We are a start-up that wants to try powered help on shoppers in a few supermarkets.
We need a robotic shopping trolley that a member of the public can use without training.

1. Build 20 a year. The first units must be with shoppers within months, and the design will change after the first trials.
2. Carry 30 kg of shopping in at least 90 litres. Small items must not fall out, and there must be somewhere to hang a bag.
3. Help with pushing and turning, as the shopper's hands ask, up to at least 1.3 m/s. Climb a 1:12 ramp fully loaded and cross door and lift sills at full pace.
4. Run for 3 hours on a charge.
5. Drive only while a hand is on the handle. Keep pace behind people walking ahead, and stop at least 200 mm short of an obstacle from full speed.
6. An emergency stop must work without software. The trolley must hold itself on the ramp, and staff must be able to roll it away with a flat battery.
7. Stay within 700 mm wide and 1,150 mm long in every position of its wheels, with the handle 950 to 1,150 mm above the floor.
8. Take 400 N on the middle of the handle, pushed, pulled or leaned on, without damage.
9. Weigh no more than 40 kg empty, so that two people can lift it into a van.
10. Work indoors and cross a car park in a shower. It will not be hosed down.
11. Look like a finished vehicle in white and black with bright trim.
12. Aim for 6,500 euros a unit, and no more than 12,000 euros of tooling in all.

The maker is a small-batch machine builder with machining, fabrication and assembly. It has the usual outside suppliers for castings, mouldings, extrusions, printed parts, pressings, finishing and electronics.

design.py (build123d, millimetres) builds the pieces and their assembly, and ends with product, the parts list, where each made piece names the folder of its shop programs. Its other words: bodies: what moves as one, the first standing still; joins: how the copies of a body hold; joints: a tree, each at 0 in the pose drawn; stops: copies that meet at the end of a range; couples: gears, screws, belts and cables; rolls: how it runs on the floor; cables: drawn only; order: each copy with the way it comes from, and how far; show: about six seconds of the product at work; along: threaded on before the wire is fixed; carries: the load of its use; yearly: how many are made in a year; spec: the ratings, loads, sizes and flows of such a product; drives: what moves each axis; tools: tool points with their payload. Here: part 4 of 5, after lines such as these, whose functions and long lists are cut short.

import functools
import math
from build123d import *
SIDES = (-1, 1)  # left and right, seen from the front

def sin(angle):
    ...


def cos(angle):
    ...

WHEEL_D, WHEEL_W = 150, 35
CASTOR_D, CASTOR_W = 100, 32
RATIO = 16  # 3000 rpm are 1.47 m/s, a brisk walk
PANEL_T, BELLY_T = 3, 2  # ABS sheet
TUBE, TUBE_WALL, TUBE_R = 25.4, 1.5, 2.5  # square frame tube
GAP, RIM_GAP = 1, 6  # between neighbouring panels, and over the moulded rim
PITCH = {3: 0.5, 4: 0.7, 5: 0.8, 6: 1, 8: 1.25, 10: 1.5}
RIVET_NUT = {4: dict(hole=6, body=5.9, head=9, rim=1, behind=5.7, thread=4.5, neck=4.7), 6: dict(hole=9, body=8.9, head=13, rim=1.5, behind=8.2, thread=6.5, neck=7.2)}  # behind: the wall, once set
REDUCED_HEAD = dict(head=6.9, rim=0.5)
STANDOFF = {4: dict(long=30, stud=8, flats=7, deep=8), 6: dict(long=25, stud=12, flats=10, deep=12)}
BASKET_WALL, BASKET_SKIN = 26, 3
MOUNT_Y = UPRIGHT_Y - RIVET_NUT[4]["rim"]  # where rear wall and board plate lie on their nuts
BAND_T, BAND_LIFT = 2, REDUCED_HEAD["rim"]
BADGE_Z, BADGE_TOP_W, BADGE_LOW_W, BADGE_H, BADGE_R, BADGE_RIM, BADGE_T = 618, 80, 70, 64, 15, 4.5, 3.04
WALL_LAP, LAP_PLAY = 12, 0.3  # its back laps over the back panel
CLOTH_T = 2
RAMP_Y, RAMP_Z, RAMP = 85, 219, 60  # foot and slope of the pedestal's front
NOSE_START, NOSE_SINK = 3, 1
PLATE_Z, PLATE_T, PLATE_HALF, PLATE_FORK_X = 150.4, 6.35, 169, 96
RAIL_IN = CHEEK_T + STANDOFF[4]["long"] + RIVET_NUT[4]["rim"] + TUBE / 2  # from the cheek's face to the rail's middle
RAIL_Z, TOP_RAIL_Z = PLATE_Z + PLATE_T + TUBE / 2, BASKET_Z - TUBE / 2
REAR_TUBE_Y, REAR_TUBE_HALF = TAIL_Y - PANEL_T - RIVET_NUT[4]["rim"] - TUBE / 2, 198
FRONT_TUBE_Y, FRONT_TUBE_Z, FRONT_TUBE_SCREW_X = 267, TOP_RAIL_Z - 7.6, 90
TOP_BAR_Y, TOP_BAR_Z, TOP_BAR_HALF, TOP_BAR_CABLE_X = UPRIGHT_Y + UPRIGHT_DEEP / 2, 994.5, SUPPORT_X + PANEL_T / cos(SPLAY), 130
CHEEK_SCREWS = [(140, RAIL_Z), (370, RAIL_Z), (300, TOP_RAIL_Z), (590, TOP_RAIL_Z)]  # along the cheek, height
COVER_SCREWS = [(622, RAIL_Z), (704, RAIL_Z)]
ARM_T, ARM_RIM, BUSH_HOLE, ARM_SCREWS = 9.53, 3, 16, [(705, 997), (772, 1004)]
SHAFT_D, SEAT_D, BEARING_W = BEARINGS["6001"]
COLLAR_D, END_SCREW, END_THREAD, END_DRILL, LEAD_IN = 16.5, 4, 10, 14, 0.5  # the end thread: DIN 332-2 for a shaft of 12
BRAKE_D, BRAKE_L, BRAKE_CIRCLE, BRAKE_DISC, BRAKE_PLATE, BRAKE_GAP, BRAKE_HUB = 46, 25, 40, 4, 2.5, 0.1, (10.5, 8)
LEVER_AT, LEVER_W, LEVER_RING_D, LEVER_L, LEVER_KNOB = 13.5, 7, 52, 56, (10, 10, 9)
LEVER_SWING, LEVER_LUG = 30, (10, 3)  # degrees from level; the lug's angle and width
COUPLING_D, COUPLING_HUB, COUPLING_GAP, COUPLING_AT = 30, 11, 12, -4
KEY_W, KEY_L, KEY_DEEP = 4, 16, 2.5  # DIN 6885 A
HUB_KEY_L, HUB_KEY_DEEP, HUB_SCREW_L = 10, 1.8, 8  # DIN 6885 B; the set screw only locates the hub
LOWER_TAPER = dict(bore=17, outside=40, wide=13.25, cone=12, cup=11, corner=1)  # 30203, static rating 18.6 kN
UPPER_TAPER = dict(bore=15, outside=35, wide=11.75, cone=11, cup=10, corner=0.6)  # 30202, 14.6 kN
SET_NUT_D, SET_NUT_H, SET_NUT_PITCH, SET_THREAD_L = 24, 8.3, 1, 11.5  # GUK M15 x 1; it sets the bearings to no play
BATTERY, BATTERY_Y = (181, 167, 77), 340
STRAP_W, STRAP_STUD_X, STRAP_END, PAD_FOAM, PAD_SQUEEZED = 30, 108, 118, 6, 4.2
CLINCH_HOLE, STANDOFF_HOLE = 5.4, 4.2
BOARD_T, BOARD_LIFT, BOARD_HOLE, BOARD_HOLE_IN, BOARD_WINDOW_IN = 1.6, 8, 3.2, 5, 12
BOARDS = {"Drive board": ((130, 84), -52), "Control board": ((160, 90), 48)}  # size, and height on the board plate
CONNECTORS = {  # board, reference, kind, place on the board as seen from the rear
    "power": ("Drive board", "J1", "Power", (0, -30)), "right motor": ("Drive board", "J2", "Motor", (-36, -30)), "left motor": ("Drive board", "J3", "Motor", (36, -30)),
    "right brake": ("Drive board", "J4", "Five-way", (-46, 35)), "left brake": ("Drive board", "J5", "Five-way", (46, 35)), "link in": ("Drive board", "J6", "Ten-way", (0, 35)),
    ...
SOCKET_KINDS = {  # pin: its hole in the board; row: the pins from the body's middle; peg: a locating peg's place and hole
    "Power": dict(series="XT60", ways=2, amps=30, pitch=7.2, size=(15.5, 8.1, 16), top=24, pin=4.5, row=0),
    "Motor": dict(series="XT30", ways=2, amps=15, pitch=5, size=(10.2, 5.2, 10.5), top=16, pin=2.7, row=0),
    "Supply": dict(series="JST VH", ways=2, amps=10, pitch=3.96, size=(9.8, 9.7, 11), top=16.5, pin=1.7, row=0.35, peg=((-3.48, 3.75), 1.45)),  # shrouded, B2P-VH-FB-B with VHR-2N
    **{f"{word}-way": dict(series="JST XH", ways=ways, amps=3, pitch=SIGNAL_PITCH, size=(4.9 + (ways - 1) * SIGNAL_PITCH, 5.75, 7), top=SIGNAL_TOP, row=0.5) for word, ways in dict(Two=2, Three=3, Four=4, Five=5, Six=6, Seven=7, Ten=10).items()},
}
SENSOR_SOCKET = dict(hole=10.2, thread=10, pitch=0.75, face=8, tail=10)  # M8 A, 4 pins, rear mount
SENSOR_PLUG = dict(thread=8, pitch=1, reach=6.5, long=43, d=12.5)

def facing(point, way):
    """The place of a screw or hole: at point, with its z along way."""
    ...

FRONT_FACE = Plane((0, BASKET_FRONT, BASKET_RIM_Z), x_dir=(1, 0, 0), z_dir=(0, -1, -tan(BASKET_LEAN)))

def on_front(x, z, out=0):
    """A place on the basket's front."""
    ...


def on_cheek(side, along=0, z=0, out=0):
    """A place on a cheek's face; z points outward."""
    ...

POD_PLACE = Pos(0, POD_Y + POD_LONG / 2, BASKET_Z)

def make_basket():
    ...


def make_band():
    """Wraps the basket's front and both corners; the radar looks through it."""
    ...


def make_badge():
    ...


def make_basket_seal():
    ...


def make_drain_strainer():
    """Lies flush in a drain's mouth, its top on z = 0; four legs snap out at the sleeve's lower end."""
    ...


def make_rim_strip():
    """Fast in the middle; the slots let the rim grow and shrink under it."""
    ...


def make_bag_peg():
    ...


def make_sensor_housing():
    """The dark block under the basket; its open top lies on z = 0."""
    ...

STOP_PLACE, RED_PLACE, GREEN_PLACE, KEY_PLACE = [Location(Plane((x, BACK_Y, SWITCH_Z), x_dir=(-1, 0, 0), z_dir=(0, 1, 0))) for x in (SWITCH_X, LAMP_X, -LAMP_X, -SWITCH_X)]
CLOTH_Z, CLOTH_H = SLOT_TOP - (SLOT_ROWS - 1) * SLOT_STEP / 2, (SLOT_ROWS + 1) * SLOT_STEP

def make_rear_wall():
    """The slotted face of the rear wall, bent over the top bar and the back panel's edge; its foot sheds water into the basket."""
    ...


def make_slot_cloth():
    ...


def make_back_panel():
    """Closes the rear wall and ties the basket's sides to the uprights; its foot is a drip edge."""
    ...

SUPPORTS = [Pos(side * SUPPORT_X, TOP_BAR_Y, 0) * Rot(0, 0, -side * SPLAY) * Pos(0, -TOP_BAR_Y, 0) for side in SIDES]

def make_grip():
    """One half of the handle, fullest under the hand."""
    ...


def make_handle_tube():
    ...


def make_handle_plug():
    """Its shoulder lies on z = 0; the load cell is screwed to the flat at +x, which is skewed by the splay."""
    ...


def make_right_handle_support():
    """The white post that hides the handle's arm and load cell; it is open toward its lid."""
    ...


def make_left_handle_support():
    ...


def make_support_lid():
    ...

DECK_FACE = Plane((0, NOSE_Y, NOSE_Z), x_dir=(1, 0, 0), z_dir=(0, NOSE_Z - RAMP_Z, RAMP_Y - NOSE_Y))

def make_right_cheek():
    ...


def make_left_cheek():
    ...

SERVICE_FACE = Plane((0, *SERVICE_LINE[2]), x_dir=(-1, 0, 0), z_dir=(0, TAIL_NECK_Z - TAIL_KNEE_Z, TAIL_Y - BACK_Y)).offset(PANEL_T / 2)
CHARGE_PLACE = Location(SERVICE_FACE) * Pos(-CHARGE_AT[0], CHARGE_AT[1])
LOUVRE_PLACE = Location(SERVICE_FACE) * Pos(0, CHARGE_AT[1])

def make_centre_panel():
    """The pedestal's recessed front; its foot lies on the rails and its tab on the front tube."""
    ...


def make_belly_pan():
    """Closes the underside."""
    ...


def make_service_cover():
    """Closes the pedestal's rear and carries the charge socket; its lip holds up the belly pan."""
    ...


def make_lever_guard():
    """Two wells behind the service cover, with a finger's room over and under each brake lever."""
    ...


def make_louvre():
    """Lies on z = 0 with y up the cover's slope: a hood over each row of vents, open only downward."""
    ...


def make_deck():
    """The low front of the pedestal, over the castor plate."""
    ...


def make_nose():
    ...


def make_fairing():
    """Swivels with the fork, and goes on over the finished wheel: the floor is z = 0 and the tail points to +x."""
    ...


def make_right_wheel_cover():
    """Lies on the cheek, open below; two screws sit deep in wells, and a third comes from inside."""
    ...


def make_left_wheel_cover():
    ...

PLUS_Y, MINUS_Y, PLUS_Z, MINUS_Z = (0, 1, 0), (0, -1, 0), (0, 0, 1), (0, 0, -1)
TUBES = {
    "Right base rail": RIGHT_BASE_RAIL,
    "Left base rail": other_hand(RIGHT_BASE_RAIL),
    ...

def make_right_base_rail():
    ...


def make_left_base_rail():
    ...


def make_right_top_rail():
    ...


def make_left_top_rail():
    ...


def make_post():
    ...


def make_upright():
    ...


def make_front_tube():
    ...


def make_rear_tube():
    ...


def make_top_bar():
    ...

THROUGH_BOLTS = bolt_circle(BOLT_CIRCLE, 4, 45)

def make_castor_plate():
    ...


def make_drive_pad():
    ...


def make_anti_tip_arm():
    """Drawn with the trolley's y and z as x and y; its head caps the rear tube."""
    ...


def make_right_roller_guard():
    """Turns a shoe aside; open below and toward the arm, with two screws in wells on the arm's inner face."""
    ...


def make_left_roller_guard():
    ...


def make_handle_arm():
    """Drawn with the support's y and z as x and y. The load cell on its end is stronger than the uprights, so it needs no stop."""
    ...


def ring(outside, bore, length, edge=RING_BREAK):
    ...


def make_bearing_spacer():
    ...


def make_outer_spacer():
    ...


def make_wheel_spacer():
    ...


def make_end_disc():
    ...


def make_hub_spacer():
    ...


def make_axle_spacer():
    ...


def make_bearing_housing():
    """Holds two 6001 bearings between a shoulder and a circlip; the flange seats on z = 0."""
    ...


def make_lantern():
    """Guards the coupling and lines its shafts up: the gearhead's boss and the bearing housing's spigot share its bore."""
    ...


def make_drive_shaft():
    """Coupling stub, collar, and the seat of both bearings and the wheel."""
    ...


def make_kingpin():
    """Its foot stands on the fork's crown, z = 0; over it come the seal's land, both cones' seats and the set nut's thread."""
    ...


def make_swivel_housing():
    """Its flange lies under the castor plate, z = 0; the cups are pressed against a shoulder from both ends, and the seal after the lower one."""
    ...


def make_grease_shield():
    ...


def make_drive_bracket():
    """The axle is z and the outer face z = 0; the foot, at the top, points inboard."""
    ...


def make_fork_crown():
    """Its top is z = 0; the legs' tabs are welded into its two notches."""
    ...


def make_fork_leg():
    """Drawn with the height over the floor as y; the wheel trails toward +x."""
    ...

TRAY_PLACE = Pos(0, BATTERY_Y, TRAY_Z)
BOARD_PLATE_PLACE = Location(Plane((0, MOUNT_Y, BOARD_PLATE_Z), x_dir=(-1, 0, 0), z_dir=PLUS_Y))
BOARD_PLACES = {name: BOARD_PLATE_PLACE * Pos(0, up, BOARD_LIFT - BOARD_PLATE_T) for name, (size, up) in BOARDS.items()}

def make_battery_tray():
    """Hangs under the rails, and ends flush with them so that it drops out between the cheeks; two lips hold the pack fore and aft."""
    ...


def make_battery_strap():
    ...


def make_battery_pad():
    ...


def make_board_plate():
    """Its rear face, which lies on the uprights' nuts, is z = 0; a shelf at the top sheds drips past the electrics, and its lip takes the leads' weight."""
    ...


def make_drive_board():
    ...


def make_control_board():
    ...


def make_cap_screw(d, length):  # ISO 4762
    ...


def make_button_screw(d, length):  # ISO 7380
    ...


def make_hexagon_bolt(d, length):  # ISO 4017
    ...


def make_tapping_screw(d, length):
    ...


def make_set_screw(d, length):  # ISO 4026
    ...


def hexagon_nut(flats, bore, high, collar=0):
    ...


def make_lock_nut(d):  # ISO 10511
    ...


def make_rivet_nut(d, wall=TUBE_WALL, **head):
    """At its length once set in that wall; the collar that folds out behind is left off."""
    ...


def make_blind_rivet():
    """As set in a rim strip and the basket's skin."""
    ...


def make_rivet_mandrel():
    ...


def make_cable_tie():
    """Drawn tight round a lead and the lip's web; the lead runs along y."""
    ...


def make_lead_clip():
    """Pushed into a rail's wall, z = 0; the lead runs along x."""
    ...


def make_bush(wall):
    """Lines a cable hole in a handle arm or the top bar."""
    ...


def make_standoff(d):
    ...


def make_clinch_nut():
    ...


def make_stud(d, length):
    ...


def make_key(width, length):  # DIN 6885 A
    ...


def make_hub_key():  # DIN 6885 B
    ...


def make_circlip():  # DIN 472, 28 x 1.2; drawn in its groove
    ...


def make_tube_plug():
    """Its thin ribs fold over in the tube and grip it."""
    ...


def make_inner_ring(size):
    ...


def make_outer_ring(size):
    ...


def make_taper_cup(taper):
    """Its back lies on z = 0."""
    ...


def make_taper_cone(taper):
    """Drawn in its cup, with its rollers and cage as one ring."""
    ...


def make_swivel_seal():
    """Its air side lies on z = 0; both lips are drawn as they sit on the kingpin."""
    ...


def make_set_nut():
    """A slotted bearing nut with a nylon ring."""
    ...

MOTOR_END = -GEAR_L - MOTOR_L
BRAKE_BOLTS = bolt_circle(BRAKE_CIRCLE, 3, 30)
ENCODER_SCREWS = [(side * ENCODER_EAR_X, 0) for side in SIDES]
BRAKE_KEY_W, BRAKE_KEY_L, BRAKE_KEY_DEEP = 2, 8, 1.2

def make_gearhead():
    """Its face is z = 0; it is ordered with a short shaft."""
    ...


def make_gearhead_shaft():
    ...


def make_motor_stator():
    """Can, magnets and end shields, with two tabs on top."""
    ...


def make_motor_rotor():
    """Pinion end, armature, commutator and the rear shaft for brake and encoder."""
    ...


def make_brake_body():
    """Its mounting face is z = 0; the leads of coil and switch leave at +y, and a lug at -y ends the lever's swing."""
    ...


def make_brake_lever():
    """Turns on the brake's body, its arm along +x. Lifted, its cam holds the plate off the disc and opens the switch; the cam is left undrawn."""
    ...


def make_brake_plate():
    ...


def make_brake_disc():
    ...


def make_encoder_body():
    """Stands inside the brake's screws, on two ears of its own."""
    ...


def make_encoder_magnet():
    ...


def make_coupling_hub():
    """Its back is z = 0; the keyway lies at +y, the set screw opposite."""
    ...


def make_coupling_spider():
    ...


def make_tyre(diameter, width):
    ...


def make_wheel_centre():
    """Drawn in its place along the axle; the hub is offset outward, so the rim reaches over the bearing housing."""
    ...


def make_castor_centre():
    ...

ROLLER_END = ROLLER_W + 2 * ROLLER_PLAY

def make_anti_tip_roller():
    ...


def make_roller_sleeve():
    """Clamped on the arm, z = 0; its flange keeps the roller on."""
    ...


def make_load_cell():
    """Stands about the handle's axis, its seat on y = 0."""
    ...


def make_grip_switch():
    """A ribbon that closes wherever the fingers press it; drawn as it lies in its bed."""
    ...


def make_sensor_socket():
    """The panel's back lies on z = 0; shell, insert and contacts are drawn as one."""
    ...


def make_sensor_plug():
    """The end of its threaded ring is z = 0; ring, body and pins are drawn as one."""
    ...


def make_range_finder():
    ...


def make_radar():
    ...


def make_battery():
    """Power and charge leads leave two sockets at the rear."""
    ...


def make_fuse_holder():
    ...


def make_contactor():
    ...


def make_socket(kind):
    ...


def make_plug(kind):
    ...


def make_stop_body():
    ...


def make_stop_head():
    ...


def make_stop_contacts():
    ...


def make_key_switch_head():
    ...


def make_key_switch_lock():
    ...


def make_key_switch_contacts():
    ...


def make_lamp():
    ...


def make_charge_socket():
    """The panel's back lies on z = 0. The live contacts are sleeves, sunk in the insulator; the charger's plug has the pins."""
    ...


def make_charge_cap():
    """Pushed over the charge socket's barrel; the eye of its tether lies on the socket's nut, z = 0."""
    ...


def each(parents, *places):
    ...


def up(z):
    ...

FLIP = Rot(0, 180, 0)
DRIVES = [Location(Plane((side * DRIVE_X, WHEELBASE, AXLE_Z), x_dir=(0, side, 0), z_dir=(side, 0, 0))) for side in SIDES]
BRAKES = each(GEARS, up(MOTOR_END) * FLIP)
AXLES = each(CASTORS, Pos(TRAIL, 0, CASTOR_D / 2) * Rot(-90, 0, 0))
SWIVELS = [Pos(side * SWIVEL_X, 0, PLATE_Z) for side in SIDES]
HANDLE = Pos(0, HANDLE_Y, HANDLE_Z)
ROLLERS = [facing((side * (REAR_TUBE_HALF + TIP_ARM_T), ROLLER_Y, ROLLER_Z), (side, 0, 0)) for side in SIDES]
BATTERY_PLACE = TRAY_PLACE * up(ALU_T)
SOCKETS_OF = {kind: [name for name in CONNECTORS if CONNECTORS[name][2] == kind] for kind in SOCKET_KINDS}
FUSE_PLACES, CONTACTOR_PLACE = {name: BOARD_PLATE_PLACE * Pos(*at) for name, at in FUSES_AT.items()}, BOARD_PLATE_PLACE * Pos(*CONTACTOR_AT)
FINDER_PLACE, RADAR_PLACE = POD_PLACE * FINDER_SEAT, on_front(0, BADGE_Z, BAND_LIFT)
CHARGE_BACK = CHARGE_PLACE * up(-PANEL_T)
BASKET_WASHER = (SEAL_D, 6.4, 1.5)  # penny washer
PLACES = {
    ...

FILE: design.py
    "Lid screw": [place * facing((0, *at), (-side, 0, 0)) for side, place in zip(SIDES, SUPPORTS) for at in ARM_SCREWS],
    "Lamp nut": each([RED_PLACE, GREEN_PLACE], up(-PANEL_T) * FLIP),
}


def placed(name, piece):
    return [place * piece for place in PLACES[name]]


if __name__ == "__main__":
    assembly = Compound(children=[
        on_cheek(-1, 0, RAIL_Z, -RAIL_IN) * make_left_base_rail(),  # Left base rail-1
        on_cheek(1, 0, RAIL_Z, -RAIL_IN) * make_right_base_rail(),  # Right base rail-1
        on_cheek(-1, 0, TOP_RAIL_Z, -RAIL_IN) * make_left_top_rail(),  # Left top rail-1
        on_cheek(1, 0, TOP_RAIL_Z, -RAIL_IN) * make_right_top_rail(),  # Right top rail-1
        *placed("Post", make_post()),  # Post
        *placed("Upright", make_upright()),  # Upright
        Pos(0, FRONT_TUBE_Y, FRONT_TUBE_Z) * Rot(-90, 0, 0) * make_front_tube(),  # Front tube-1
        Pos(0, REAR_TUBE_Y, RAIL_Z) * make_rear_tube(),  # Rear tube-1
        Pos(0, TOP_BAR_Y, TOP_BAR_Z) * Rot(-90, 0, 0) * make_top_bar(),  # Top bar-1
        up(PLATE_Z) * make_castor_plate(),  # Castor plate-1
        *placed("Drive pad", make_drive_pad()),  # Drive pad
        *placed("Anti-tip arm", make_anti_tip_arm()),  # Anti-tip arm
        *placed("Handle arm", make_handle_arm()),  # Handle arm
        *placed("Cheek rivet nut", make_rivet_nut(4)),  # Cheek rivet nut
        *placed("Tray rivet nut", make_rivet_nut(4)),  # Tray rivet nut
        *placed("Service rivet nut", make_rivet_nut(4)),  # Service rivet nut
        *placed("Back rivet nut", make_rivet_nut(4)),  # Back rivet nut
        *placed("Wall rivet nut", make_rivet_nut(4)),  # Wall rivet nut
        *placed("Centre rivet nut", make_rivet_nut(4)),  # Centre rivet nut
        *placed("Plate rivet nut", make_rivet_nut(4)),  # Plate rivet nut
        *placed("Shell rivet nut", make_rivet_nut(4, BASKET_SKIN)),  # Shell rivet nut
        *placed("Band rivet nut", make_rivet_nut(4, BASKET_SKIN, **REDUCED_HEAD)),  # Band rivet nut
        *placed("Basket rivet nut", make_rivet_nut(6)),  # Basket rivet nut
        *placed("Cheek standoff", make_standoff(4)),  # Cheek standoff
        *placed("Basket standoff", make_standoff(6)),  # Basket standoff
        *placed("Bar bush", make_bush(TUBE_WALL)),  # Bar bush
        *placed("Cable bush", make_bush(ARM_T)),  # Cable bush
        *placed("Tube plug", make_tube_plug()),  # Tube plug
        *placed("Lead clip", make_lead_clip()),  # Lead clip
        *placed("Bearing housing", make_bearing_housing()),  # Bearing housing
        *placed("Bearing inner ring", make_inner_ring("6001")),  # Bearing inner ring
        *placed("Bearing outer ring", make_outer_ring("6001")),  # Bearing outer ring
        *placed("Bearing spacer", make_bearing_spacer()),  # Bearing spacer
        *placed("Outer spacer", make_outer_spacer()),  # Outer spacer
        *placed("Circlip", make_circlip()),  # Circlip
        *placed("End disc", make_end_disc()),  # End disc
        *placed("End screw", make_cap_screw(END_SCREW, 12)),  # End screw
        *placed("Drive bracket", make_drive_bracket()),  # Drive bracket
        *placed("Lantern", make_lantern()),  # Lantern
        *placed("Wheel spacer", make_wheel_spacer()),  # Wheel spacer
        *placed("Drive screw", make_cap_screw(5, 60)),  # Drive screw
        *placed("Bracket screw", make_cap_screw(6, 10)),  # Bracket screw
        *placed("Drive shaft", make_drive_shaft()),  # Drive shaft
        *placed("Wheel key", make_key(KEY_W, KEY_L)),  # Wheel key
        *placed("Wheel centre", make_wheel_centre()),  # Wheel centre
        *placed("Wheel tyre", make_tyre(WHEEL_D, WHEEL_W)),  # Wheel tyre
        *placed("Coupling hub", make_coupling_hub()),  # Coupling hub
        *placed("Coupling spider", make_coupling_spider()),  # Coupling spider
        *placed("Coupling key", make_hub_key()),  # Coupling key
        *placed("Coupling set screw", make_set_screw(5, HUB_SCREW_L)),  # Coupling set screw
        *placed("Gearhead", make_gearhead()),  # Gearhead
        *placed("Gearhead shaft", make_gearhead_shaft()),  # Gearhead shaft
        *placed("Motor stator", make_motor_stator()),  # Motor stator
        *placed("Motor rotor", make_motor_rotor()),  # Motor rotor
        *placed("Brake key", make_key(BRAKE_KEY_W, BRAKE_KEY_L)),  # Brake key
        *placed("Brake body", make_brake_body()),  # Brake body
        *placed("Brake plate", make_brake_plate()),  # Brake plate
        *placed("Brake disc", make_brake_disc()),  # Brake disc
        *placed("Brake lever", make_brake_lever()),  # Brake lever
        *placed("Encoder body", make_encoder_body()),  # Encoder body
        *placed("Encoder magnet", make_encoder_magnet()),  # Encoder magnet
        *placed("Brake screw", make_cap_screw(3, 30)),  # Brake screw
        *placed("Encoder screw", make_button_screw(3, 6)),  # Encoder screw
        *placed("Anti-tip roller", make_anti_tip_roller()),  # Anti-tip roller
        *placed("Roller sleeve", make_roller_sleeve()),  # Roller sleeve
        *placed("Roller screw", make_button_screw(8, 40)),  # Roller screw
        *placed("Roller nut", make_lock_nut(8)),  # Roller nut
        Pos() * make_left_roller_guard(),  # Left roller guard-1
        Pos() * make_right_roller_guard(),  # Right roller guard-1
        *placed("Roller guard screw", make_button_screw(4, 8)),  # Roller guard screw
        *placed("Fork crown", make_fork_crown()),  # Fork crown
        *placed("Fork leg", make_fork_leg()),  # Fork leg
        *placed("Kingpin", make_kingpin()),  # Kingpin
        *placed("Kingpin nut", make_lock_nut(10)),  # Kingpin nut
        *placed("Fairing", make_fairing()),  # Fairing
        *placed("Fairing screw", make_tapping_screw(3.5, 13)),  # Fairing screw
        *placed("Castor centre", make_castor_centre()),  # Castor centre
        *placed("Castor tyre", make_tyre(CASTOR_D, CASTOR_W)),  # Castor tyre
        *placed("Castor inner ring", make_inner_ring("608")),  # Castor inner ring
        *placed("Castor outer ring", make_outer_ring("608")),  # Castor outer ring
        *placed("Hub spacer", make_hub_spacer()),  # Hub spacer
        *placed("Axle spacer", make_axle_spacer()),  # Axle spacer
        *placed("Axle screw", make_hexagon_bolt(8, 55)),  # Axle screw
        *placed("Axle nut", make_lock_nut(8)),  # Axle nut
        *placed("Swivel housing", make_swivel_housing()),  # Swivel housing
        *placed("Lower cup", make_taper_cup(LOWER_TAPER)),  # Lower cup
        *placed("Lower cone", make_taper_cone(LOWER_TAPER)),  # Lower cone
        *placed("Upper cup", make_taper_cup(UPPER_TAPER)),  # Upper cup
        *placed("Upper cone", make_taper_cone(UPPER_TAPER)),  # Upper cone
        *placed("Swivel seal", make_swivel_seal()),  # Swivel seal
        *placed("Grease shield", make_grease_shield()),  # Grease shield
        *placed("Set nut", make_set_nut()),  # Set nut
        *placed("Swivel screw", make_button_screw(5, 14)),  # Swivel screw
        TRAY_PLACE * make_battery_tray(),  # Battery tray-1
        *placed("Tray screw", make_button_screw(4, 12)),  # Tray screw
        *placed("Tray nut", make_clinch_nut()),  # Tray nut
        *placed("Strap stud", make_stud(4, 12)),  # Strap stud
        *placed("Strap nut", make_lock_nut(4)),  # Strap nut
        BATTERY_PLACE * make_battery(),  # Battery-1
        BATTERY_PLACE * make_battery_strap(),  # Battery strap-1
        BATTERY_PLACE * up(BATTERY[2] + PAD_SQUEEZED - PAD_FOAM) * make_battery_pad(),  # Battery pad-1
        BOARD_PLATE_PLACE * make_board_plate(),  # Board plate-1
        *placed("Plate screw", make_button_screw(4, 12)),  # Plate screw
        *placed("Board standoff", ring(STANDOFF_HOLE, 3, BOARD_LIFT, 0)),  # Board standoff
        BOARD_PLACES["Drive board"] * make_drive_board(),  # Drive board-1
        BOARD_PLACES["Control board"] * make_control_board(),  # Control board-1
        *placed("Board screw", make_button_screw(3, 8)),  # Board screw
        *placed("Plate stud", make_stud(4, 12)),  # Plate stud
        *placed("Plate nut", make_lock_nut(4)),  # Plate nut
        FUSE_PLACES["Main fuse"] * make_fuse_holder(),  # Main fuse-1
        FUSE_PLACES["Logic fuse"] * make_fuse_holder(),  # Logic fuse-1
        FUSE_PLACES["Charge fuse"] * make_fuse_holder(),  # Charge fuse-1
        *placed("Cable tie", make_cable_tie()),  # Cable tie
        CONTACTOR_PLACE * make_contactor(),  # Contactor-1
        *placed("Power socket", make_socket("Power")),  # Power socket
        *placed("Power plug", make_plug("Power")),  # Power plug
        *placed("Motor socket", make_socket("Motor")),  # Motor socket
        *placed("Motor plug", make_plug("Motor")),  # Motor plug
        *placed("Supply socket", make_socket("Supply")),  # Supply socket
        *placed("Supply plug", make_plug("Supply")),  # Supply plug
        *placed("Two-way socket", make_socket("Two-way")),  # Two-way socket
        *placed("Two-way plug", make_plug("Two-way")),  # Two-way plug
        *placed("Three-way socket", make_socket("Three-way")),  # Three-way socket
        *placed("Three-way plug", make_plug("Three-way")),  # Three-way plug
        *placed("Four-way socket", make_socket("Four-way")),  # Four-way socket
        *placed("Four-way plug", make_plug("Four-way")),  # Four-way plug
        *placed("Five-way socket", make_socket("Five-way")),  # Five-way socket
        *placed("Five-way plug", make_plug("Five-way")),  # Five-way plug
        *placed("Six-way socket", make_socket("Six-way")),  # Six-way socket
        *placed("Six-way plug", make_plug("Six-way")),  # Six-way plug
        *placed("Seven-way socket", make_socket("Seven-way")),  # Seven-way socket
        *placed("Seven-way plug", make_plug("Seven-way")),  # Seven-way plug
        *placed("Ten-way socket", make_socket("Ten-way")),  # Ten-way socket
        *placed("Ten-way plug", make_plug("Ten-way")),  # Ten-way plug
        Pos() * make_centre_panel(),  # Centre panel-1
        *placed("Sensor socket", make_sensor_socket()),  # Sensor socket
        *placed("Sensor socket nut", hexagon_nut(12, SENSOR_SOCKET["thread"], 2.5)),  # Sensor socket nut
        *placed("Sensor plug", make_sensor_plug()),  # Sensor plug
        *placed("Centre screw", make_button_screw(4, 12)),  # Centre screw
        Pos() * make_deck(),  # Deck-1
        *placed("Deck screw", make_tapping_screw(3.5, 13)),  # Deck screw
        Location(DECK_FACE) * up(-NOSE_SINK) * make_nose(),  # Nose-1
        *placed("Nose screw", make_tapping_screw(3.5, 13)),  # Nose screw
        Pos() * make_belly_pan(),  # Belly pan-1
        *placed("Belly screw", make_button_screw(4, 8)),  # Belly screw
        on_cheek(-1) * make_left_cheek(),  # Left cheek-1
        on_cheek(1) * make_right_cheek(),  # Right cheek-1
        *placed("Cheek screw", make_button_screw(4, 8)),  # Cheek screw
        Pos() * make_left_wheel_cover(),  # Left wheel cover-1
        Pos() * make_right_wheel_cover(),  # Right wheel cover-1
        *placed("Cover screw", make_button_screw(4, 12)),  # Cover screw
        *placed("Cover top screw", make_tapping_screw(3.5, 13)),  # Cover top screw
        Pos() * make_service_cover(),  # Service cover-1
        *placed("Service screw", make_button_screw(4, 12)),  # Service screw
        CHARGE_BACK * make_charge_socket(),  # Charge socket-1
        CHARGE_PLACE * hexagon_nut(18, 16, 2),  # Charge socket nut-1
        CHARGE_PLACE * up(2) * make_charge_cap(),  # Charge cap-1
        LOUVRE_PLACE * make_louvre(),  # Louvre-1
        Pos() * make_lever_guard(),  # Lever guard-1
        *placed("Guard screw", make_tapping_screw(3.5, 13)),  # Guard screw
        Pos() * make_basket(),  # Basket-1
        *placed("Basket seal", make_basket_seal()),  # Basket seal
        *placed("Basket washer", ring(*BASKET_WASHER, 0)),  # Basket washer
        *placed("Basket screw", make_button_screw(6, 12)),  # Basket screw
        Pos() * make_band(),  # Band-1
        *placed("Band screw", make_button_screw(4, 12)),  # Band screw
        on_front(0, BADGE_Z, BAND_LIFT + BAND_T) * make_badge(),  # Badge-1
        RADAR_PLACE * make_radar(),  # Radar-1
        *placed("Drain strainer", make_drain_strainer()),  # Drain strainer
        *placed("Rim strip", make_rim_strip()),  # Rim strip
        *placed("Strip rivet", make_blind_rivet()),  # Strip rivet
        *placed("Strip rivet mandrel", make_rivet_mandrel()),  # Strip rivet mandrel
        *placed("Bag peg", make_bag_peg()),  # Bag peg
        *placed("Peg screw", make_button_screw(4, 20)),  # Peg screw
        POD_PLACE * make_sensor_housing(),  # Sensor housing-1
        FINDER_PLACE * make_range_finder(),  # Range finder-1
        *placed("Finder screw", make_tapping_screw(2.9, 9.5)),  # Finder screw
        *placed("Housing screw", make_button_screw(4, 16)),  # Housing screw
        Pos() * make_rear_wall(),  # Rear wall-1
        Pos(0, MOUNT_Y, CLOTH_Z) * Rot(-90, 0, 0) * make_slot_cloth(),  # Slot cloth-1
        *placed("Wall screw", make_button_screw(4, 12)),  # Wall screw
        Pos() * make_back_panel(),  # Back panel-1
        *placed("Back screw", make_button_screw(4, 16)),  # Back screw
        STOP_PLACE * make_stop_body(),  # Stop button-1
        STOP_PLACE * make_stop_head(),  # Stop button head-1
        STOP_PLACE * make_stop_contacts(),  # Stop button contacts-1
        STOP_PLACE * up(-PANEL_T) * FLIP * ring(20, 16, 4, 0),  # Stop button nut-1
        KEY_PLACE * make_key_switch_head(),  # Key switch-1
        KEY_PLACE * make_key_switch_lock(),  # Key switch lock-1
        KEY_PLACE * make_key_switch_contacts(),  # Key switch contacts-1
        KEY_PLACE * up(-PANEL_T) * FLIP * hexagon_nut(19, 16, 3),  # Key switch nut-1
        RED_PLACE * make_lamp(),  # Red lamp-1
        GREEN_PLACE * make_lamp(),  # Green lamp-1
        *placed("Lamp nut", hexagon_nut(10, 8, 2)),  # Lamp nut
        HANDLE * make_handle_tube(),  # Handle tube-1
        *placed("Handle plug", make_handle_plug()),  # Handle plug
        *placed("Grip", make_grip()),  # Grip
        *placed("Grip switch", make_grip_switch()),  # Grip switch
        *placed("Load cell", make_load_cell()),  # Load cell
        *placed("Cell top screw", make_cap_screw(4, 20)),  # Cell top screw
        *placed("Cell foot screw", make_cap_screw(4, 20)),  # Cell foot screw
        *placed("Support lid", make_support_lid()),  # Support lid
        SUPPORTS[0] * make_left_handle_support(),  # Left handle support-1
        SUPPORTS[1] * make_right_handle_support(),  # Right handle support-1
        *placed("Lid screw", make_tapping_screw(2.9, 19)),  # Lid screw
    ])


# ================================================================ the product
HANDS = ("left", "right")
WHITE, BLACK, FRAME_COAT = "#f4f4f6 paint", "#0c0c0e paint", "dark grey paint"
WHITE_SHEET, BLACK_SHEET = "#f4f4f6 plastic", "#0c0c0e plastic"
STEEL, ALUMINIUM, ALU_SHEET = "mild steel S235", "aluminium 6061-T6", "aluminium 5052-H32"
GEAR_MOTOR = "planetary gearbox 56 mm, 16:1, keyed shaft, with brushed motor 24 V 80 W 3000 rpm and rear shaft"
BRAKE = "spring-applied brake 0.5 N m, 24 V, bore 6, 46 x 25, with latching release lever and its switch"
ENCODER = "magnetic kit encoder, two channels, 5 V, bore 6, 30 x 9, to 125 C"
COUPLING = "jaw coupling 30 x 34, keyed bores 12, spider 64 Shore D, 16 N m, 32 peak"
DRIVE_WHEEL = "drive wheel 150 x 35, polyurethane on aluminium, keyed bore 12, offset hub 20 long, 100 kg"
CASTOR_WHEEL = "wheel 100 x 32, polyurethane on polyamide, seats for 608 bearings, 100 kg"
ROLLER = "anti-tip roller 50 x 20, polyamide, on a flanged steel sleeve for M8, 60 kg"
STOP_BUTTON = "latching mushroom stop button for a 16 mm hole, head 30, 2 NC, 3 A"
KEY_SWITCH = "key switch for a 16 mm hole, off and on, 1 NO, 3 A"
STRIP_RIVET = "blind rivet 3.2 x 8, dome, aluminium, grip 3.5 to 5"
FRAME_NUTS = ("Cheek", "Tray", "Service", "Back", "Wall", "Centre", "Plate")
FUSE_AMPS = {"Main fuse": 20, "Logic fuse": 2, "Charge fuse": 5}
PLUG_GRAMS = {"XT60": 1.75, "XT30": 0.6, "JST VH": 0.4, "JST XH": 0.12}  # a way
LOWER_BEARING, UPPER_BEARING = "taper roller bearing 30203, 17 x 40 x 13.25", "taper roller bearing 30202, 15 x 35 x 11.75"
ROUND_SOCKET = "sealed M8 panel socket with its nut, A-coded, 4 female contacts, rear mount, IP67, 3 A"
CHARGE_SOCKET = "round charge socket for a 16 mm hole, 3 touch-safe female contacts, 7 A"


def copies(name, share=0, shares=1):
    """The names of a piece's copies, or of one of several equal shares of them."""
    count = len(PLACES.get(name, [0])) // shares
    return [f"{name}-{share * count + k + 1}" for k in range(count)]


def halves(k, *names):
    """The left (0) or right (1) copies of those pieces."""
    return [copy for name in names for copy in copies(name, k, 2)]


def made(material, finish, *names):
    return {name: {"folder": name.lower().replace(" ", "_").replace("-", "_"), "material": material, "finish": finish} for name in names}


def standard(size, *names):
    return {name: {"bought": size} for name in names}


def bought(unit, material, finish, grams, *threads, **more):
    return {"bought": unit, "material": material, "finish": finish, "grams": grams, **({"threads": list(threads)} if threads else {}), **more}


def thread(male, d, start, end, pitch=None, at=(0, 0)):
    return {"male": male, "d": d, "pitch": pitch or PITCH[d], "from": [*at, start], "to": [*at, end]}


def rivet_nut(d, grams, wall=TUBE_WALL, head="flat"):
    """In the basket's skin they are knurled, with a longer grip."""
    end, grip = -wall - RIVET_NUT[d]["behind"], "knurled, sheet 2-4" if wall == BASKET_SKIN else "sheet 0.5-3"
    return bought(f"blind rivet nut M{d}, {head} head, {grip}, steel, as set", "zinc steel", "zinc steel", grams, thread(False, d, end + RIVET_NUT[d]["thread"], end))


def standoff(d, grams):
    size = STANDOFF[d]
    return bought(f"male-female hexagon standoff M{d} x {size['long']} + {size['stud']}, {size['flats']} across flats, brass", "brass", "nickel", grams, thread(True, d, -1.5 * PITCH[d], -size["stud"]), thread(False, d, size["long"], size["long"] - size["deep"]))


PIECES = {
    **made("structural steel S355", FRAME_COAT, *TUBES, "Castor plate"),
    **made(STEEL, FRAME_COAT, "Drive pad", "Handle arm", "Anti-tip arm"),
    **made(STEEL, "zinc steel", "Drive bracket", "Fork crown", "Fork leg"),
    **made(ALUMINIUM, "aluminium", "Bearing spacer", "Outer spacer"),
    **made(STEEL, "zinc steel", "Wheel spacer", "End disc", "Hub spacer", "Axle spacer"),
    **made("steel C45", "blackened steel", "Drive shaft"),
    **made("alloy steel 42CrMo4", "blackened steel", "Kingpin"),
    **made(ALUMINIUM, "aluminium", "Bearing housing", "Lantern", "Handle tube", "Handle plug", "Bag peg"),
    **made(ALU_SHEET, "aluminium", "Battery tray", "Battery strap", "Board plate"),
    **made(ALU_SHEET, "chrome", "Badge", "Rim strip"),
    **made("HDPE", WHITE_SHEET, "Basket"),
    **made("PC", BLACK_SHEET, "Band"),
    **made("ABS", WHITE_SHEET, "Rear wall", "Back panel", "Support lid", "Centre panel", "Belly pan", "Service cover", "Left cheek", "Right cheek"),
    **made("PA12", WHITE, "Deck", "Fairing", "Left wheel cover", "Right wheel cover", "Left handle support", "Right handle support"),
    **made("PA12", BLACK, "Nose", "Grip", "Sensor housing", "Left roller guard", "Right roller guard"),
    **made("felt", "black felt", "Slot cloth"),
    **made("foam", "black foam", "Battery pad"),
    **made("rubber EPDM", "black rubber", "Basket seal"),
    **made("FR4", "green plastic", *BOARDS),
    **made(ALUMINIUM, "aluminium", "Swivel housing"),
    **made(STEEL, "zinc steel", "Grease shield"),
    **made("PA12", WHITE, "Lever guard", "Louvre", "Drain strainer"),
    **standard("BEARING 6001", "Bearing inner ring", "Bearing outer ring"),
    **standard("BEARING 608", "Castor inner ring", "Castor outer ring"),
    **standard("ISO4762 M3x30", "Brake screw"),
    **standard("ISO4762 M4x20", "Cell top screw", "Cell foot screw"),
    **standard("ISO4762 M4x12", "End screw"),
    **standard("ISO4762 M5x60", "Drive screw"),
    **standard("ISO4762 M6x10", "Bracket screw"),
    **standard("ISO7380 M3x6", "Encoder screw"),
    **standard("ISO7380 M3x8", "Board screw"),
    **standard("ISO7380 M4x8", "Belly screw", "Cheek screw", "Roller guard screw"),
    **standard("ISO7380 M4x12", "Cover screw", "Tray screw", "Service screw", "Plate screw", "Centre screw", "Wall screw", "Band screw"),
    **standard("ISO7380 M4x16", "Back screw", "Housing screw"),
    **standard("ISO7380 M4x20", "Peg screw"),
    **standard("ISO7380 M5x14", "Swivel screw"),
    **standard("ISO7380 M6x12", "Basket screw"),
    **standard("ISO7380 M8x40", "Roller screw"),
    **standard("ISO4017 M8x55", "Axle screw"),
    **standard("ISO4026 M5x8", "Coupling set screw"),
    **standard("TAPPING 2.9x9.5", "Finder screw"),
    **standard("TAPPING 2.9x19", "Lid screw"),
    **standard("TAPPING 3.5x13", "Fairing screw", "Deck screw", "Nose screw", "Cover top screw", "Guard screw"),
    **standard("ISO10511 M4", "Strap nut", "Plate nut"),
    **standard("ISO7040 M8", "Axle nut", "Roller nut"),
    **standard("ISO7040 M10", "Kingpin nut"),
    **standard("CLINCH M4", "Tray nut"),
    **standard("STUD M4x12", "Strap stud", "Plate stud"),
    **standard("STANDOFF M3x8", "Board standoff"),
    **{f"{use} rivet nut": rivet_nut(4, 1.38) for use in FRAME_NUTS},
    "Shell rivet nut": rivet_nut(4, 1.38, BASKET_SKIN),
    "Band rivet nut": rivet_nut(4, 1.1, BASKET_SKIN, "reduced"),
    "Strip rivet": bought(STRIP_RIVET, "aluminium", "aluminium", 0.19, set=True),
    "Strip rivet mandrel": bought(STRIP_RIVET, "mild steel", "zinc steel", 0.22),
    "Cable tie": bought("cable tie 2.5 x 100, nylon, 80 N", "PA6", "white plastic", 0.3, flexible=True),
    "Cable bush": bought("nylon snap bush for a 16 mm hole, bore 12, plate to 9.5", "PA6", "black plastic", 1.3),
    "Basket rivet nut": rivet_nut(6, 4.28),
    "Cheek standoff": standoff(4, 11),
    "Basket standoff": standoff(6, 18.5),
    "Bar bush": bought("nylon snap bush for a 16 mm hole, bore 12, panel to 1.6", "PA6", "black plastic", 0.8),
    "Lead clip": bought("push-in nylon cable clip for a 5 mm hole, cable 3", "PA6", "black plastic", 0.3),
    "Tube plug": bought("tube end plug or cap, plug for tube 25 x 25 x 1-2.5", "HDPE", "black plastic", 3.7),
    "Circlip": bought("bore circlip DIN 472 28 x 1.2, groove 29.4 x 1.3", "spring steel", "blackened steel", 1.8, flexible=True),
    "Lower cup": bought(LOWER_BEARING, "bearing steel 100Cr6", "ground steel", 25),
    "Lower cone": bought(LOWER_BEARING, "bearing steel 100Cr6", "ground steel", 50),
    "Upper cup": bought(UPPER_BEARING, "bearing steel 100Cr6", "ground steel", 16),
    "Upper cone": bought(UPPER_BEARING, "bearing steel 100Cr6", "ground steel", 34),
    "Swivel seal": bought("rotary shaft seal 25 x 40 x 7, type AS, nbr", "rubber", "black rubber", 11.8),
    "Set nut": bought("self-locking bearing nut GUK M15 x 1, 24 x 8.3, nylon ring", "mild steel", "zinc steel", 14, thread(False, UPPER_TAPER["bore"], 0, SET_NUT_H, SET_NUT_PITCH)),
    "Basket washer": bought("large or penny washer M6, 35 x 1.5, zinc steel", "mild steel", "zinc steel", 10.9),
    "Wheel key": bought("parallel key DIN6885 A 4 x 4 x 16, steel C45", "steel C45", "steel", 1.9),
    "Coupling key": bought("square-ended parallel key DIN6885 B 4 x 4 x 10, steel C45", "steel C45", "steel", 1.26),
    "Brake key": bought("parallel key DIN6885 A 2 x 2 x 8, steel C45", "steel C45", "steel", 0.24),
    "Gearhead": bought(GEAR_MOTOR, "steel", "steel", 600, *[thread(False, 5, 0, -10, at=at) for at in THROUGH_BOLTS]),
    "Gearhead shaft": bought(GEAR_MOTOR, "steel", "steel", 45),
    "Motor stator": bought(GEAR_MOTOR, "steel", "black paint", 470, *[thread(False, 3, MOTOR_END, MOTOR_END + 7.5, at=at) for at in BRAKE_BOLTS]),
    "Motor rotor": bought(GEAR_MOTOR, "steel", "copper", 320),
    "Brake body": bought(BRAKE, STEEL, "zinc steel", 148, *[thread(False, 3, BRAKE_L, BRAKE_L - 6, at=at) for at in ENCODER_SCREWS]),
    "Brake lever": bought(BRAKE, STEEL, "red paint", 32),
    "Brake plate": bought(BRAKE, STEEL, "grey steel", 29),
    "Brake disc": bought(BRAKE, "steel hub, aluminium disc with linings", "black plastic", 13),
    "Encoder body": bought(ENCODER, "PA6", "black plastic", 10),
    "Encoder magnet": bought(ENCODER, "ferrite", "dark grey plastic", 3),
    "Coupling hub": bought(COUPLING, "aluminium", "aluminium", 23, {"male": False, "d": 5, "pitch": PITCH[5], "from": [0, -COUPLING_D / 2, COUPLING_HUB / 2], "to": [0, -SHAFT_D / 2, COUPLING_HUB / 2]}),
    "Coupling spider": bought(COUPLING, "TPU", "red plastic", 4),
    "Wheel centre": bought(DRIVE_WHEEL, "aluminium", "aluminium", 250),

    "Wheel tyre": bought(DRIVE_WHEEL, "polyurethane", "black rubber", 210),
    "Castor centre": bought(CASTOR_WHEEL, "PA6", "dark grey plastic", 65),
    "Castor tyre": bought(CASTOR_WHEEL, "polyurethane", "black rubber", 120),
    "Anti-tip roller": bought(ROLLER, "PA6", "black plastic", 38),
    "Roller sleeve": bought(ROLLER, STEEL, "zinc steel", 13),
    "Battery": bought("LiFePO4 battery pack 25.6 V 10 Ah, 30 A, with protection board, thermistor and charge port", "ABS", "black plastic", 2400),
    **{name: bought(f"blade fuse {amps} A 32 V in a surface holder", "PA6", "black plastic", 16) for name, amps in FUSE_AMPS.items()},
    "Contactor": bought("DC contactor relay 40 A, 1 NO, coil 24 V 1.8 W", "PA6", "black plastic", 40),
    **{f"{kind} {half}": bought(f"{size['series']} {half}, {size['ways']} ways, {size['amps']} A", "PA6", "yellow plastic" if size["series"].startswith("XT") else "white plastic", PLUG_GRAMS[size["series"]] * size["ways"]) for kind, size in SOCKET_KINDS.items() for half in ("socket", "plug")},
    "Load cell": bought("bar load cell 100 kg, safe to 150 kg, 56 x 8 x 12.7, alloy steel, full bridge, 5 V", "alloy steel 42CrMo4", "nickel", 35),
    "Grip switch": bought("sealed ribbon switch 14 x 4 x 215, normally open, closes at 2 N, 24 V 1 A, with its lead", "PVC", "black rubber", 14),
    "Sensor socket": bought(ROUND_SOCKET, "brass", "nickel", 5.8, thread(True, SENSOR_SOCKET["thread"], 0, SENSOR_SOCKET["face"], SENSOR_SOCKET["pitch"]), thread(False, SENSOR_PLUG["thread"], 1, SENSOR_SOCKET["face"], SENSOR_PLUG["pitch"])),
    "Sensor socket nut": bought(ROUND_SOCKET, "brass", "nickel", 1, thread(False, SENSOR_SOCKET["thread"], 0, 2.5, SENSOR_SOCKET["pitch"])),
    "Sensor plug": bought("sealed M8 cable plug, A-coded, 4 pins, straight, IP67, 3 A", "PA6", "black plastic", 6, thread(True, SENSOR_PLUG["thread"], 0, SENSOR_PLUG["reach"], SENSOR_PLUG["pitch"])),
    "Range finder": bought("time-of-flight range finder module, 8 x 8 zones, field 60 x 60 degrees, to 4 m, 5 V 0.35 W", "ABS", "black plastic", 9),
    "Radar": bought("24 GHz tracking radar module, 5 V 0.6 W", "ABS", "black plastic", 8),
    "Stop button": bought(STOP_BUTTON, "PA6", "yellow plastic", 5, thread(True, 16, -9.5, -0.5, 1)),
    "Stop button head": bought(STOP_BUTTON, "PA6", "red plastic", 6),
    "Stop button contacts": bought(STOP_BUTTON, "PA6", "grey plastic", 5),
    "Stop button nut": bought(STOP_BUTTON, "PA6", "grey plastic", 1.5, thread(False, 16, 0, 4, 1)),
    "Key switch": bought(KEY_SWITCH, "zinc alloy", "chrome", 16, thread(True, 16, -2, -16, 1)),
    "Key switch lock": bought(KEY_SWITCH, "zinc alloy", "chrome", 9),
    "Key switch contacts": bought(KEY_SWITCH, "PA6", "grey plastic", 3),
    "Key switch nut": bought(KEY_SWITCH, "brass", "nickel", 2.8, thread(False, 16, 0, 3, 1)),
    "Charge socket": bought(CHARGE_SOCKET, "zinc alloy", "nickel", 12, thread(True, 16, 0, 11.5, 1)),
    "Charge socket nut": bought(CHARGE_SOCKET, "brass", "nickel", 1.4, thread(False, 16, 0, 2, 1)),
    "Charge cap": bought("rubber sealing cap with tether for a round 16 mm socket", "rubber", "black rubber", 1.8),
    **{f"{colour.title()} lamp": bought(f"{colour} LED lamp for an 8 mm hole, 24 V 15 mA", "brass", f"{colour} plastic", 4.2, thread(True, 8, 0, -16, 0.75)) for colour in ("red", "green")},
    "Lamp nut": bought("panel nut M8 x 0.75, 10 across flats", "brass", "nickel", 0.6, thread(False, 8, 0, 2, 0.75)),
}

BODIES, JOINTS, STOPS, COUPLES, MOTORS = {"frame": []}, [], [], [], []
for k, hand in enumerate(HANDS):
    BODIES[f"{hand} wheel"] = halves(k, "Bearing inner ring", "Bearing spacer", "End disc", "End screw", "Drive shaft", "Wheel spacer", "Wheel key", "Wheel centre", "Wheel tyre", "Coupling hub", "Coupling spider", "Coupling key", "Coupling set screw", "Gearhead shaft")
    BODIES[f"{hand} rotor"] = halves(k, "Motor rotor", "Brake key", "Brake disc", "Encoder magnet")
    BODIES[f"{hand} fork"] = halves(k, "Lower cone", "Upper cone", "Grease shield", "Set nut", "Fork crown", "Fork leg", "Kingpin", "Kingpin nut", "Fairing", "Fairing screw", "Castor inner ring", "Hub spacer", "Axle spacer", "Axle screw", "Axle nut")
    BODIES[f"{hand} castor wheel"] = halves(k, "Castor centre", "Castor tyre", "Castor outer ring")
    BODIES[f"{hand} brake lever"], BODIES[f"{hand} roller"] = halves(k, "Brake lever"), halves(k, "Anti-tip roller")
    JOINTS += [
        {"name": f"{hand} wheel", "type": "hinge", "on": "frame", "moves": f"{hand} wheel", "at": list(DRIVES[k].position), "axis": [1, 0, 0]},
        {"name": f"{hand} rotor", "type": "hinge", "on": "frame", "moves": f"{hand} rotor", "at": list(BRAKES[k].position), "axis": [1, 0, 0]},
        {"name": f"{hand} swivel", "type": "hinge", "on": "frame", "moves": f"{hand} fork", "at": list(SWIVELS[k].position), "axis": [0, 0, 1]},
        {"name": f"{hand} castor wheel", "type": "hinge", "on": f"{hand} fork", "moves": f"{hand} castor wheel", "at": list(AXLES[k].position), "axis": list(AXLES[k].z_axis.direction)},
        {"name": f"{hand} brake lever", "type": "hinge", "on": "frame", "moves": f"{hand} brake lever", "at": list((BRAKES[k] * up(LEVER_AT)).position), "axis": [1, 0, 0], "range": [0, LEVER_SWING], "holds_by": halves(k, "Brake lever", "Brake body")},
        {"name": f"{hand} roller", "type": "hinge", "on": "frame", "moves": f"{hand} roller", "at": list((ROLLERS[k] * up(ROLLER_END / 2)).position), "axis": [1, 0, 0]},
    ]
    STOPS += [{"joint": f"{hand} brake lever", "at": end, "between": halves(k, "Brake lever", "Brake body")} for end in (0, LEVER_SWING)]
    COUPLES.append({"follows": f"{hand} rotor", "drive": f"{hand} wheel", "ratio": RATIO, "between": halves(k, "Motor rotor", "Gearhead shaft"), "unit": True})
    # 80 W at 3000 rpm is 0.25 N m; 16:1 at 80 % makes it 3.2 N m, and the controller's limit of 9 A twice that
    # together they push with 85 N; loaded, a 1:12 ramp asks for 63 N
    MOTORS.append({"joint": f"{hand} wheel", "by": halves(k, "Motor stator", "Motor rotor"), "rated": 3.2, "peak": 6.4, "speed": 3000 * 6 / RATIO, "brake": True})


def joined(how, firsts, seconds):
    """Pairs two lists of copies; the shorter one is spread over the longer."""
    count = max(len(firsts), len(seconds))
    return [[firsts[k * len(firsts) // count], seconds[k * len(seconds) // count], how] for k in range(count)]


BASE_RAILS, TOP_RAILS = ["Left base rail-1", "Right base rail-1"], ["Left top rail-1", "Right top rail-1"]
SOCKET_COPY = {name: f"{kind} socket-{k + 1}" for kind, names in SOCKETS_OF.items() for k, name in enumerate(names)}
# Welds are MIG. Machine screws without a nylon nut are bought with a nylon locking patch: liquid lockers crack ABS and PC.
JOINS = [
    *[join for name in ("Castor plate", "Rear tube", "Post", "Upright", "Drive pad") for join in joined("weld", copies(name), BASE_RAILS)],
    *[join for name in ("Front tube", "Post", "Upright") for join in joined("weld", copies(name), TOP_RAILS)],
    *[join for name in ("Upright", "Handle arm") for join in joined("weld", copies(name), ["Top bar-1"])],
    *joined("weld", copies("Drive pad") + copies("Anti-tip arm"), ["Rear tube-1"]),
    *joined("weld", copies("Fork leg"), copies("Fork crown")),
    *joined("crimp", copies("Cheek rivet nut"), [rails[k] for k in (0, 1) for along, z in CHEEK_SCREWS + COVER_SCREWS for rails in [BASE_RAILS if z == RAIL_Z else TOP_RAILS]]),
    *joined("crimp", copies("Tray rivet nut"), BASE_RAILS),
    *joined("crimp", copies("Service rivet nut"), copies("Upright") + ["Rear tube-1"] * 2),
    *joined("crimp", copies("Back rivet nut"), copies("Upright")),
    *joined("crimp", copies("Basket rivet nut"), TOP_RAILS),
    *joined("crimp", copies("Wall rivet nut"), copies("Upright")),
    *joined("crimp", copies("Plate rivet nut"), copies("Upright")),
    *joined("crimp", copies("Centre rivet nut"), BASE_RAILS + ["Front tube-1"] * 2),
    *joined("crimp", copies("Shell rivet nut") + copies("Band rivet nut"), ["Basket-1"]),
    *joined("stake", copies("Strip rivet"), ["Basket-1"]),
    *joined("crimp", copies("Strip rivet mandrel"), copies("Strip rivet")),
    *joined("snap", copies("Cable bush"), copies("Handle arm")),
    *joined("snap", copies("Bar bush"), ["Top bar-1"]),
    *joined("snap", copies("Lead clip"), TOP_RAILS),
    *joined("snap", copies("Drain strainer"), ["Basket-1"]),
    *joined("tie", copies("Cable tie"), ["Board plate-1"]),
    *joined("press", copies("Castor outer ring"), copies("Castor centre")),
    *[join for name in ("Lower cup", "Upper cup", "Swivel seal") for join in joined("press", copies(name), copies("Swivel housing"))],
    ["Charge cap-1", "Charge socket-1", "press"],
    *joined("press", copies("Tube plug"), BASE_RAILS),
    *joined("press", copies("Encoder magnet"), copies("Motor rotor")),
    *joined("press", copies("Tray nut") + copies("Strap stud"), ["Battery tray-1"]),
    *joined("press", copies("Board standoff") + copies("Plate stud"), ["Board plate-1"]),
    *[[SOCKET_COPY[name], f"{CONNECTORS[name][0]}-1", "solder"] for name in CONNECTORS],
    *[join for kind in SOCKET_KINDS for join in joined("press", copies(f"{kind} plug"), copies(f"{kind} socket"))],  # held by their contacts and locking ramps
    *joined("glue", ["Badge-1", "Radar-1"], ["Band-1"]),  # double-sided tape
    *joined("glue", copies("Grip") + copies("Handle plug"), ["Handle tube-1"]),  # epoxy; the plugs slide and turn in the tube until it sets on the trolley, so the load cells stay unstrained
    *joined("glue", copies("Grip switch"), copies("Grip")),
    ["Louvre-1", "Service cover-1", "glue"],  # a bead of sealant all round its rim
    ["Slot cloth-1", "Rear wall-1", "glue"],
    ["Battery pad-1", "Battery strap-1", "glue"],
]


# ---------------------------------------------------------------- order of assembly
def put(names, way=None, travel=60):
    return {"put": names, **({"from": list(way), "travel": travel} if way else {})}


def fit(names, travel=40, back=1):
    """Steps that bring each copy in along its own axis, those that lie the same way together."""
    ways = {}
    for copy in names:
        name, number = copy.rsplit("-", 1)
        ways.setdefault(tuple(round(back * c, 6) for c in PLACES[name][int(number) - 1].z_axis.direction), []).append(copy)
    return [put(same, way, travel) for way, same in ways.items()]


def group(name, *steps):
    return {"group": name, "steps": list(steps)}


def bearing_pair(k):
    """Two bearings with their spacers."""
    first, second = zip(halves(k, "Bearing inner ring"), halves(k, "Bearing outer ring"))
    return [put(list(step), DRIVES[k].z_axis.direction, 80) for step in (first, halves(k, "Bearing spacer", "Outer spacer"), second)]


def drive_steps(k):
    out, (outer, inner), (outer_key, inner_key), (outer_screw, inner_screw) = DRIVES[k].z_axis.direction, halves(k, "Drive bracket"), halves(k, "Coupling key"), halves(k, "Coupling set screw")
    return [
        group(f"{HANDS[k]} shaft", put(halves(k, "Drive shaft")), *bearing_pair(k)),
        group(f"{HANDS[k]} axle", put(halves(k, "Bearing housing")), put([f"@{HANDS[k]} shaft"], out, 80), *fit(halves(k, "Circlip")), put([outer], -out, 30), *fit([outer_key], 10), put(halves(k, "Coupling hub", "Coupling spider"), -out, 30), *fit([outer_screw], 15), put(halves(k, "Lantern"), -out, 50)),
        group(
            f"{HANDS[k]} drive",
            put(halves(k, "Gearhead", "Gearhead shaft", "Motor stator", "Motor rotor")),
            *fit([*halves(k, "Brake key"), inner_key], 10),
            put(halves(k, "Brake body", "Brake plate", "Brake disc", "Brake lever"), -out),
            *fit(halves(k, "Brake screw"), 35),
            put(halves(k, "Encoder body", "Encoder magnet"), -out, 20),
            *fit(halves(k, "Encoder screw"), 15),
            put([inner], out, 40),
            put([f"@{HANDS[k]} axle"], out, 40),
            *fit(halves(k, "Drive screw"), 70),
            *fit([inner_screw], 30),
        ),
        put([f"@{HANDS[k]} drive"], MINUS_Z, 60),
        *fit(halves(k, "Bracket screw"), 20),
    ]


def castor_steps(k):
    axis = AXLES[k].z_axis.direction
    first, second = zip(halves(k, "Castor inner ring"), halves(k, "Castor outer ring"))
    return [
        group(f"{HANDS[k]} castor wheel", put(halves(k, "Castor centre", "Castor tyre")), put(list(first), -axis, 15), put(halves(k, "Hub spacer"), axis, 35), put(list(second), axis, 15), put(halves(k, "Axle spacer")[:1], -axis, 10), put(halves(k, "Axle spacer")[1:], axis, 10)),
        group(f"{HANDS[k]} swivel", put(halves(k, "Swivel housing")), *fit(halves(k, "Upper cup", "Upper cone"), 30), *fit(halves(k, "Lower cup", "Lower cone"), 30), put(halves(k, "Swivel seal"), MINUS_Z, 15)),  # packed with grease
        group(
            f"{HANDS[k]} castor",
            put(halves(k, "Fork crown")),
            put(halves(k, "Fork leg"), MINUS_Z, 15),
            *fit(halves(k, "Kingpin"), 25),
            *fit(halves(k, "Kingpin nut"), 25),
            put([f"@{HANDS[k]} castor wheel"], MINUS_Z, 100),
            *fit(halves(k, "Axle screw"), 60),
            *fit(halves(k, "Axle nut"), 15),
            *fit(halves(k, "Fairing"), 160),
            *fit(halves(k, "Fairing screw"), 20),
            put([f"@{HANDS[k]} swivel"], PLUS_Z, 55),
            *fit(halves(k, "Grease shield"), 15),
            *fit(halves(k, "Set nut"), 15),
        ),
        put([f"@{HANDS[k]} castor"], MINUS_Z, 30),
        *fit(halves(k, "Swivel screw"), 20),
    ]


def side_steps(k):
    """A cheek, the wheel outside it and the wheel's cover."""
    out, hand = on_cheek(SIDES[k]).z_axis.direction, HANDS[k].title()
    return [
        put([f"{hand} cheek-1"], (SIDES[k], 0, 0), 100),
        *fit(halves(k, "Cheek screw"), 15),
        *fit(halves(k, "Wheel spacer"), 45),
        *fit(halves(k, "Wheel key"), 8),
        put(halves(k, "Wheel centre", "Wheel tyre"), (SIDES[k], 0, 0), 50),
        *fit(halves(k, "End disc"), 10),
        *fit(halves(k, "End screw"), 20),
        put([f"{hand} wheel cover-1"], out, 80),
        *fit(halves(k, "Cover screw"), 100),
        {"put": halves(k, "Cover top screw"), "path": [list(-40 * out), [0, 100, 0]]},
    ]


def cell_steps(k):
    return [put(halves(k, "Load cell"), SUPPORTS[k].y_axis.direction, 40), *fit(halves(k, "Cell top screw"), 25)]


def plug_in(*names):
    return fit([SOCKET_COPY[name].replace("socket", "plug") for name in names], 25)


def board_steps(board):
    sockets = [SOCKET_COPY[name] for name in CONNECTORS if CONNECTORS[name][0] == board]
    return [group(board, put([f"{board}-1"]), *fit(sockets, 10)), put([f"@{board}"], PLUS_Y, 45)]


REAR, FRONT = PLUS_Y, MINUS_Y
SENSOR_PLUGS, HANDLE_PLUGS, BACK_PLUGS = ("radar", "range finder"), [f"{hand} {lead}" for hand in HANDS for lead in ("cell", "grip")], ("panel", "stop")
ORDER = [
    put(["Castor plate-1"]),
    put(BASE_RAILS, PLUS_Z, 30),
    put(["Rear tube-1"], REAR, 30),
    put(copies("Drive pad"), MINUS_Z, 20),
    put(copies("Post") + copies("Upright"), PLUS_Z, 30),
    put(TOP_RAILS, PLUS_Z, 30),
    put(["Front tube-1"], PLUS_Z, 40),
    put(["Top bar-1"], PLUS_Z, 30),
    *[put(halves(k, "Handle arm", "Anti-tip arm"), (SIDES[k], 0, 0), 20) for k in (0, 1)],
    *fit([copy for use in (*FRAME_NUTS, "Basket") for copy in copies(f"{use} rivet nut")] + copies("Bar bush") + copies("Cable bush") + copies("Tube plug") + copies("Lead clip"), 20),
    *fit(copies("Cheek standoff"), 20),
    *[step for k in (0, 1) for step in fit(halves(k, "Anti-tip roller", "Roller sleeve"), 10)],
    *fit(copies("Roller screw"), 45),
    *fit(copies("Roller nut"), 15),
    put(["Left roller guard-1", "Right roller guard-1"], (0, 1, 1), 60),
    *fit(copies("Roller guard screw"), 30),
    *[step for k in (0, 1) for step in drive_steps(k) + castor_steps(k)],
    group("strap", put(["Battery strap-1"]), put(["Battery pad-1"], MINUS_Z, 90)),
    group("battery", put(["Battery tray-1"]), *fit(copies("Tray nut"), 10), *fit(copies("Strap stud"), 15, -1), put(["Battery-1"], PLUS_Z, 120), put(["@strap"], PLUS_Z, 120), *fit(copies("Strap nut"), 15)),
    put(["@battery"], MINUS_Z, 60),
    *fit(copies("Tray screw"), 20),
    group("electrics", put(["Board plate-1"]), *fit(copies("Board standoff") + copies("Plate stud"), 45, -1), *[step for board in BOARDS for step in board_steps(board)], *fit(copies("Board screw"), 45), put([f"{name}-1" for name in (*FUSE_AMPS, "Contactor")], REAR, 45), *fit(copies("Plate nut"), 45)),
    {"put": ["@electrics"], "path": [[0, -60, 0], [0, 0, -20], [450, 0, 0]]},
    *fit(copies("Plate screw"), 15),
    *plug_in(*[name for name in CONNECTORS if name not in (*SENSOR_PLUGS, *HANDLE_PLUGS, *BACK_PLUGS)]),
    group("centre", put(["Centre panel-1"]), *fit(copies("Sensor socket"), 15, -1), *fit(copies("Sensor socket nut"), 10)),
    put(["@centre"], (0, -1, 1), 60),
    *fit(copies("Centre screw"), 15),
    *plug_in(*SENSOR_PLUGS),  # the sockets' leads are laid in their clips while top and sides are open
    group("deck", put(["Deck-1"]), put(["Nose-1"], DECK_FACE.z_dir, 20), *fit(copies("Nose screw"), 20)),
    put(["@deck"], (0, cos(RAMP), sin(RAMP)), 40),
    *fit(copies("Deck screw"), 20),
    {"put": ["Belly pan-1"], "path": [[0, 0, -9], [0, 30, 0], [0, 20, -25], [0, 0, -105]]},
    *fit(copies("Belly screw"), 15),
    *[step for k in (0, 1) for step in side_steps(k)],
    group("band", put(["Band-1"]), put(["Badge-1"], FRONT_FACE.z_dir, 10), put(["Radar-1"], -FRONT_FACE.z_dir, 20)),
    group("sensor", put(["Sensor housing-1"]), {"put": ["Range finder-1"], "path": [[0, 3, 3], [0, 0, 50]]}, *fit(copies("Finder screw"), 40)),
    group("basket", put(["Basket-1"]), *fit(copies("Drain strainer"), 40), *fit(copies("Shell rivet nut") + copies("Band rivet nut"), 15), put(["@band"], FRONT, 300), *fit(copies("Band screw"), 15), *fit(copies("Rim strip") + copies("Bag peg"), 15), *fit(copies("Strip rivet") + copies("Strip rivet mandrel") + copies("Peg screw"), 25), put(["@sensor"], MINUS_Z, 20), *fit(copies("Housing screw"), 60)),
    {"put": ["@basket"], "path": [[0, 0, 3], [0, -700, 0]]},
    *fit(copies("Basket standoff"), 45),
    *fit(copies("Basket seal"), 15),
    *fit(copies("Basket washer"), 15),
    *fit(copies("Basket screw"), 20),
    *fit(copies("Sensor plug"), 12),
    group("handle", put(["Handle tube-1"]), *fit(copies("Handle plug"), 30), *[put(halves(k, "Grip"), (SIDES[k], 0, 0), 290) for k in (0, 1)], put(copies("Grip switch"), MINUS_Z, 15), *cell_steps(1)),
    put(copies("Support lid"), PLUS_Z, 100),
    put(["@handle"], SUPPORTS[1].y_axis.direction, 70),
    *cell_steps(0),
    *fit(copies("Cell foot screw"), 25),
    *plug_in(*HANDLE_PLUGS),
    *[put([f"{HANDS[k].title()} handle support-1"], SIDES[k] * SUPPORTS[k].x_axis.direction, 40) for k in (0, 1)],
    *fit(copies("Lid screw"), 25),
    group("rear wall", put(["Rear wall-1"]), put(["Slot cloth-1"], REAR, 10)),
    {"put": ["@rear wall"], "path": [[0, -CLOTH_T, 0], [0, 0, 600]]},
    *fit(copies("Wall screw"), 15),
    group("back", put(["Back panel-1"]), put(["Stop button-1", "Stop button head-1"], REAR, 20), put(["Stop button nut-1"], FRONT, 15), put(["Stop button contacts-1"], FRONT, 15), put(["Key switch-1", "Key switch lock-1", "Key switch contacts-1"], REAR, 40), put(["Key switch nut-1"], FRONT, 35), put(["Red lamp-1", "Green lamp-1"], REAR, 25), *fit(copies("Lamp nut"), 25)),
    {"put": ["@back"], "path": [[0, 0, -WALL_LAP - GAP], [0, 60, 0]]},
    *fit(copies("Back screw"), 20),
    *plug_in(*BACK_PLUGS),
    {"put": copies("Cable tie"), "in_place": "tied"},
    group("service", put(["Service cover-1"]), put(["Charge socket-1"], -SERVICE_FACE.z_dir, 20), put(["Charge socket nut-1"], SERVICE_FACE.z_dir, 15), put(["Charge cap-1", "Louvre-1"], SERVICE_FACE.z_dir, 15), put(["Lever guard-1"], FRONT, 40), *fit(copies("Guard screw"), 20)),
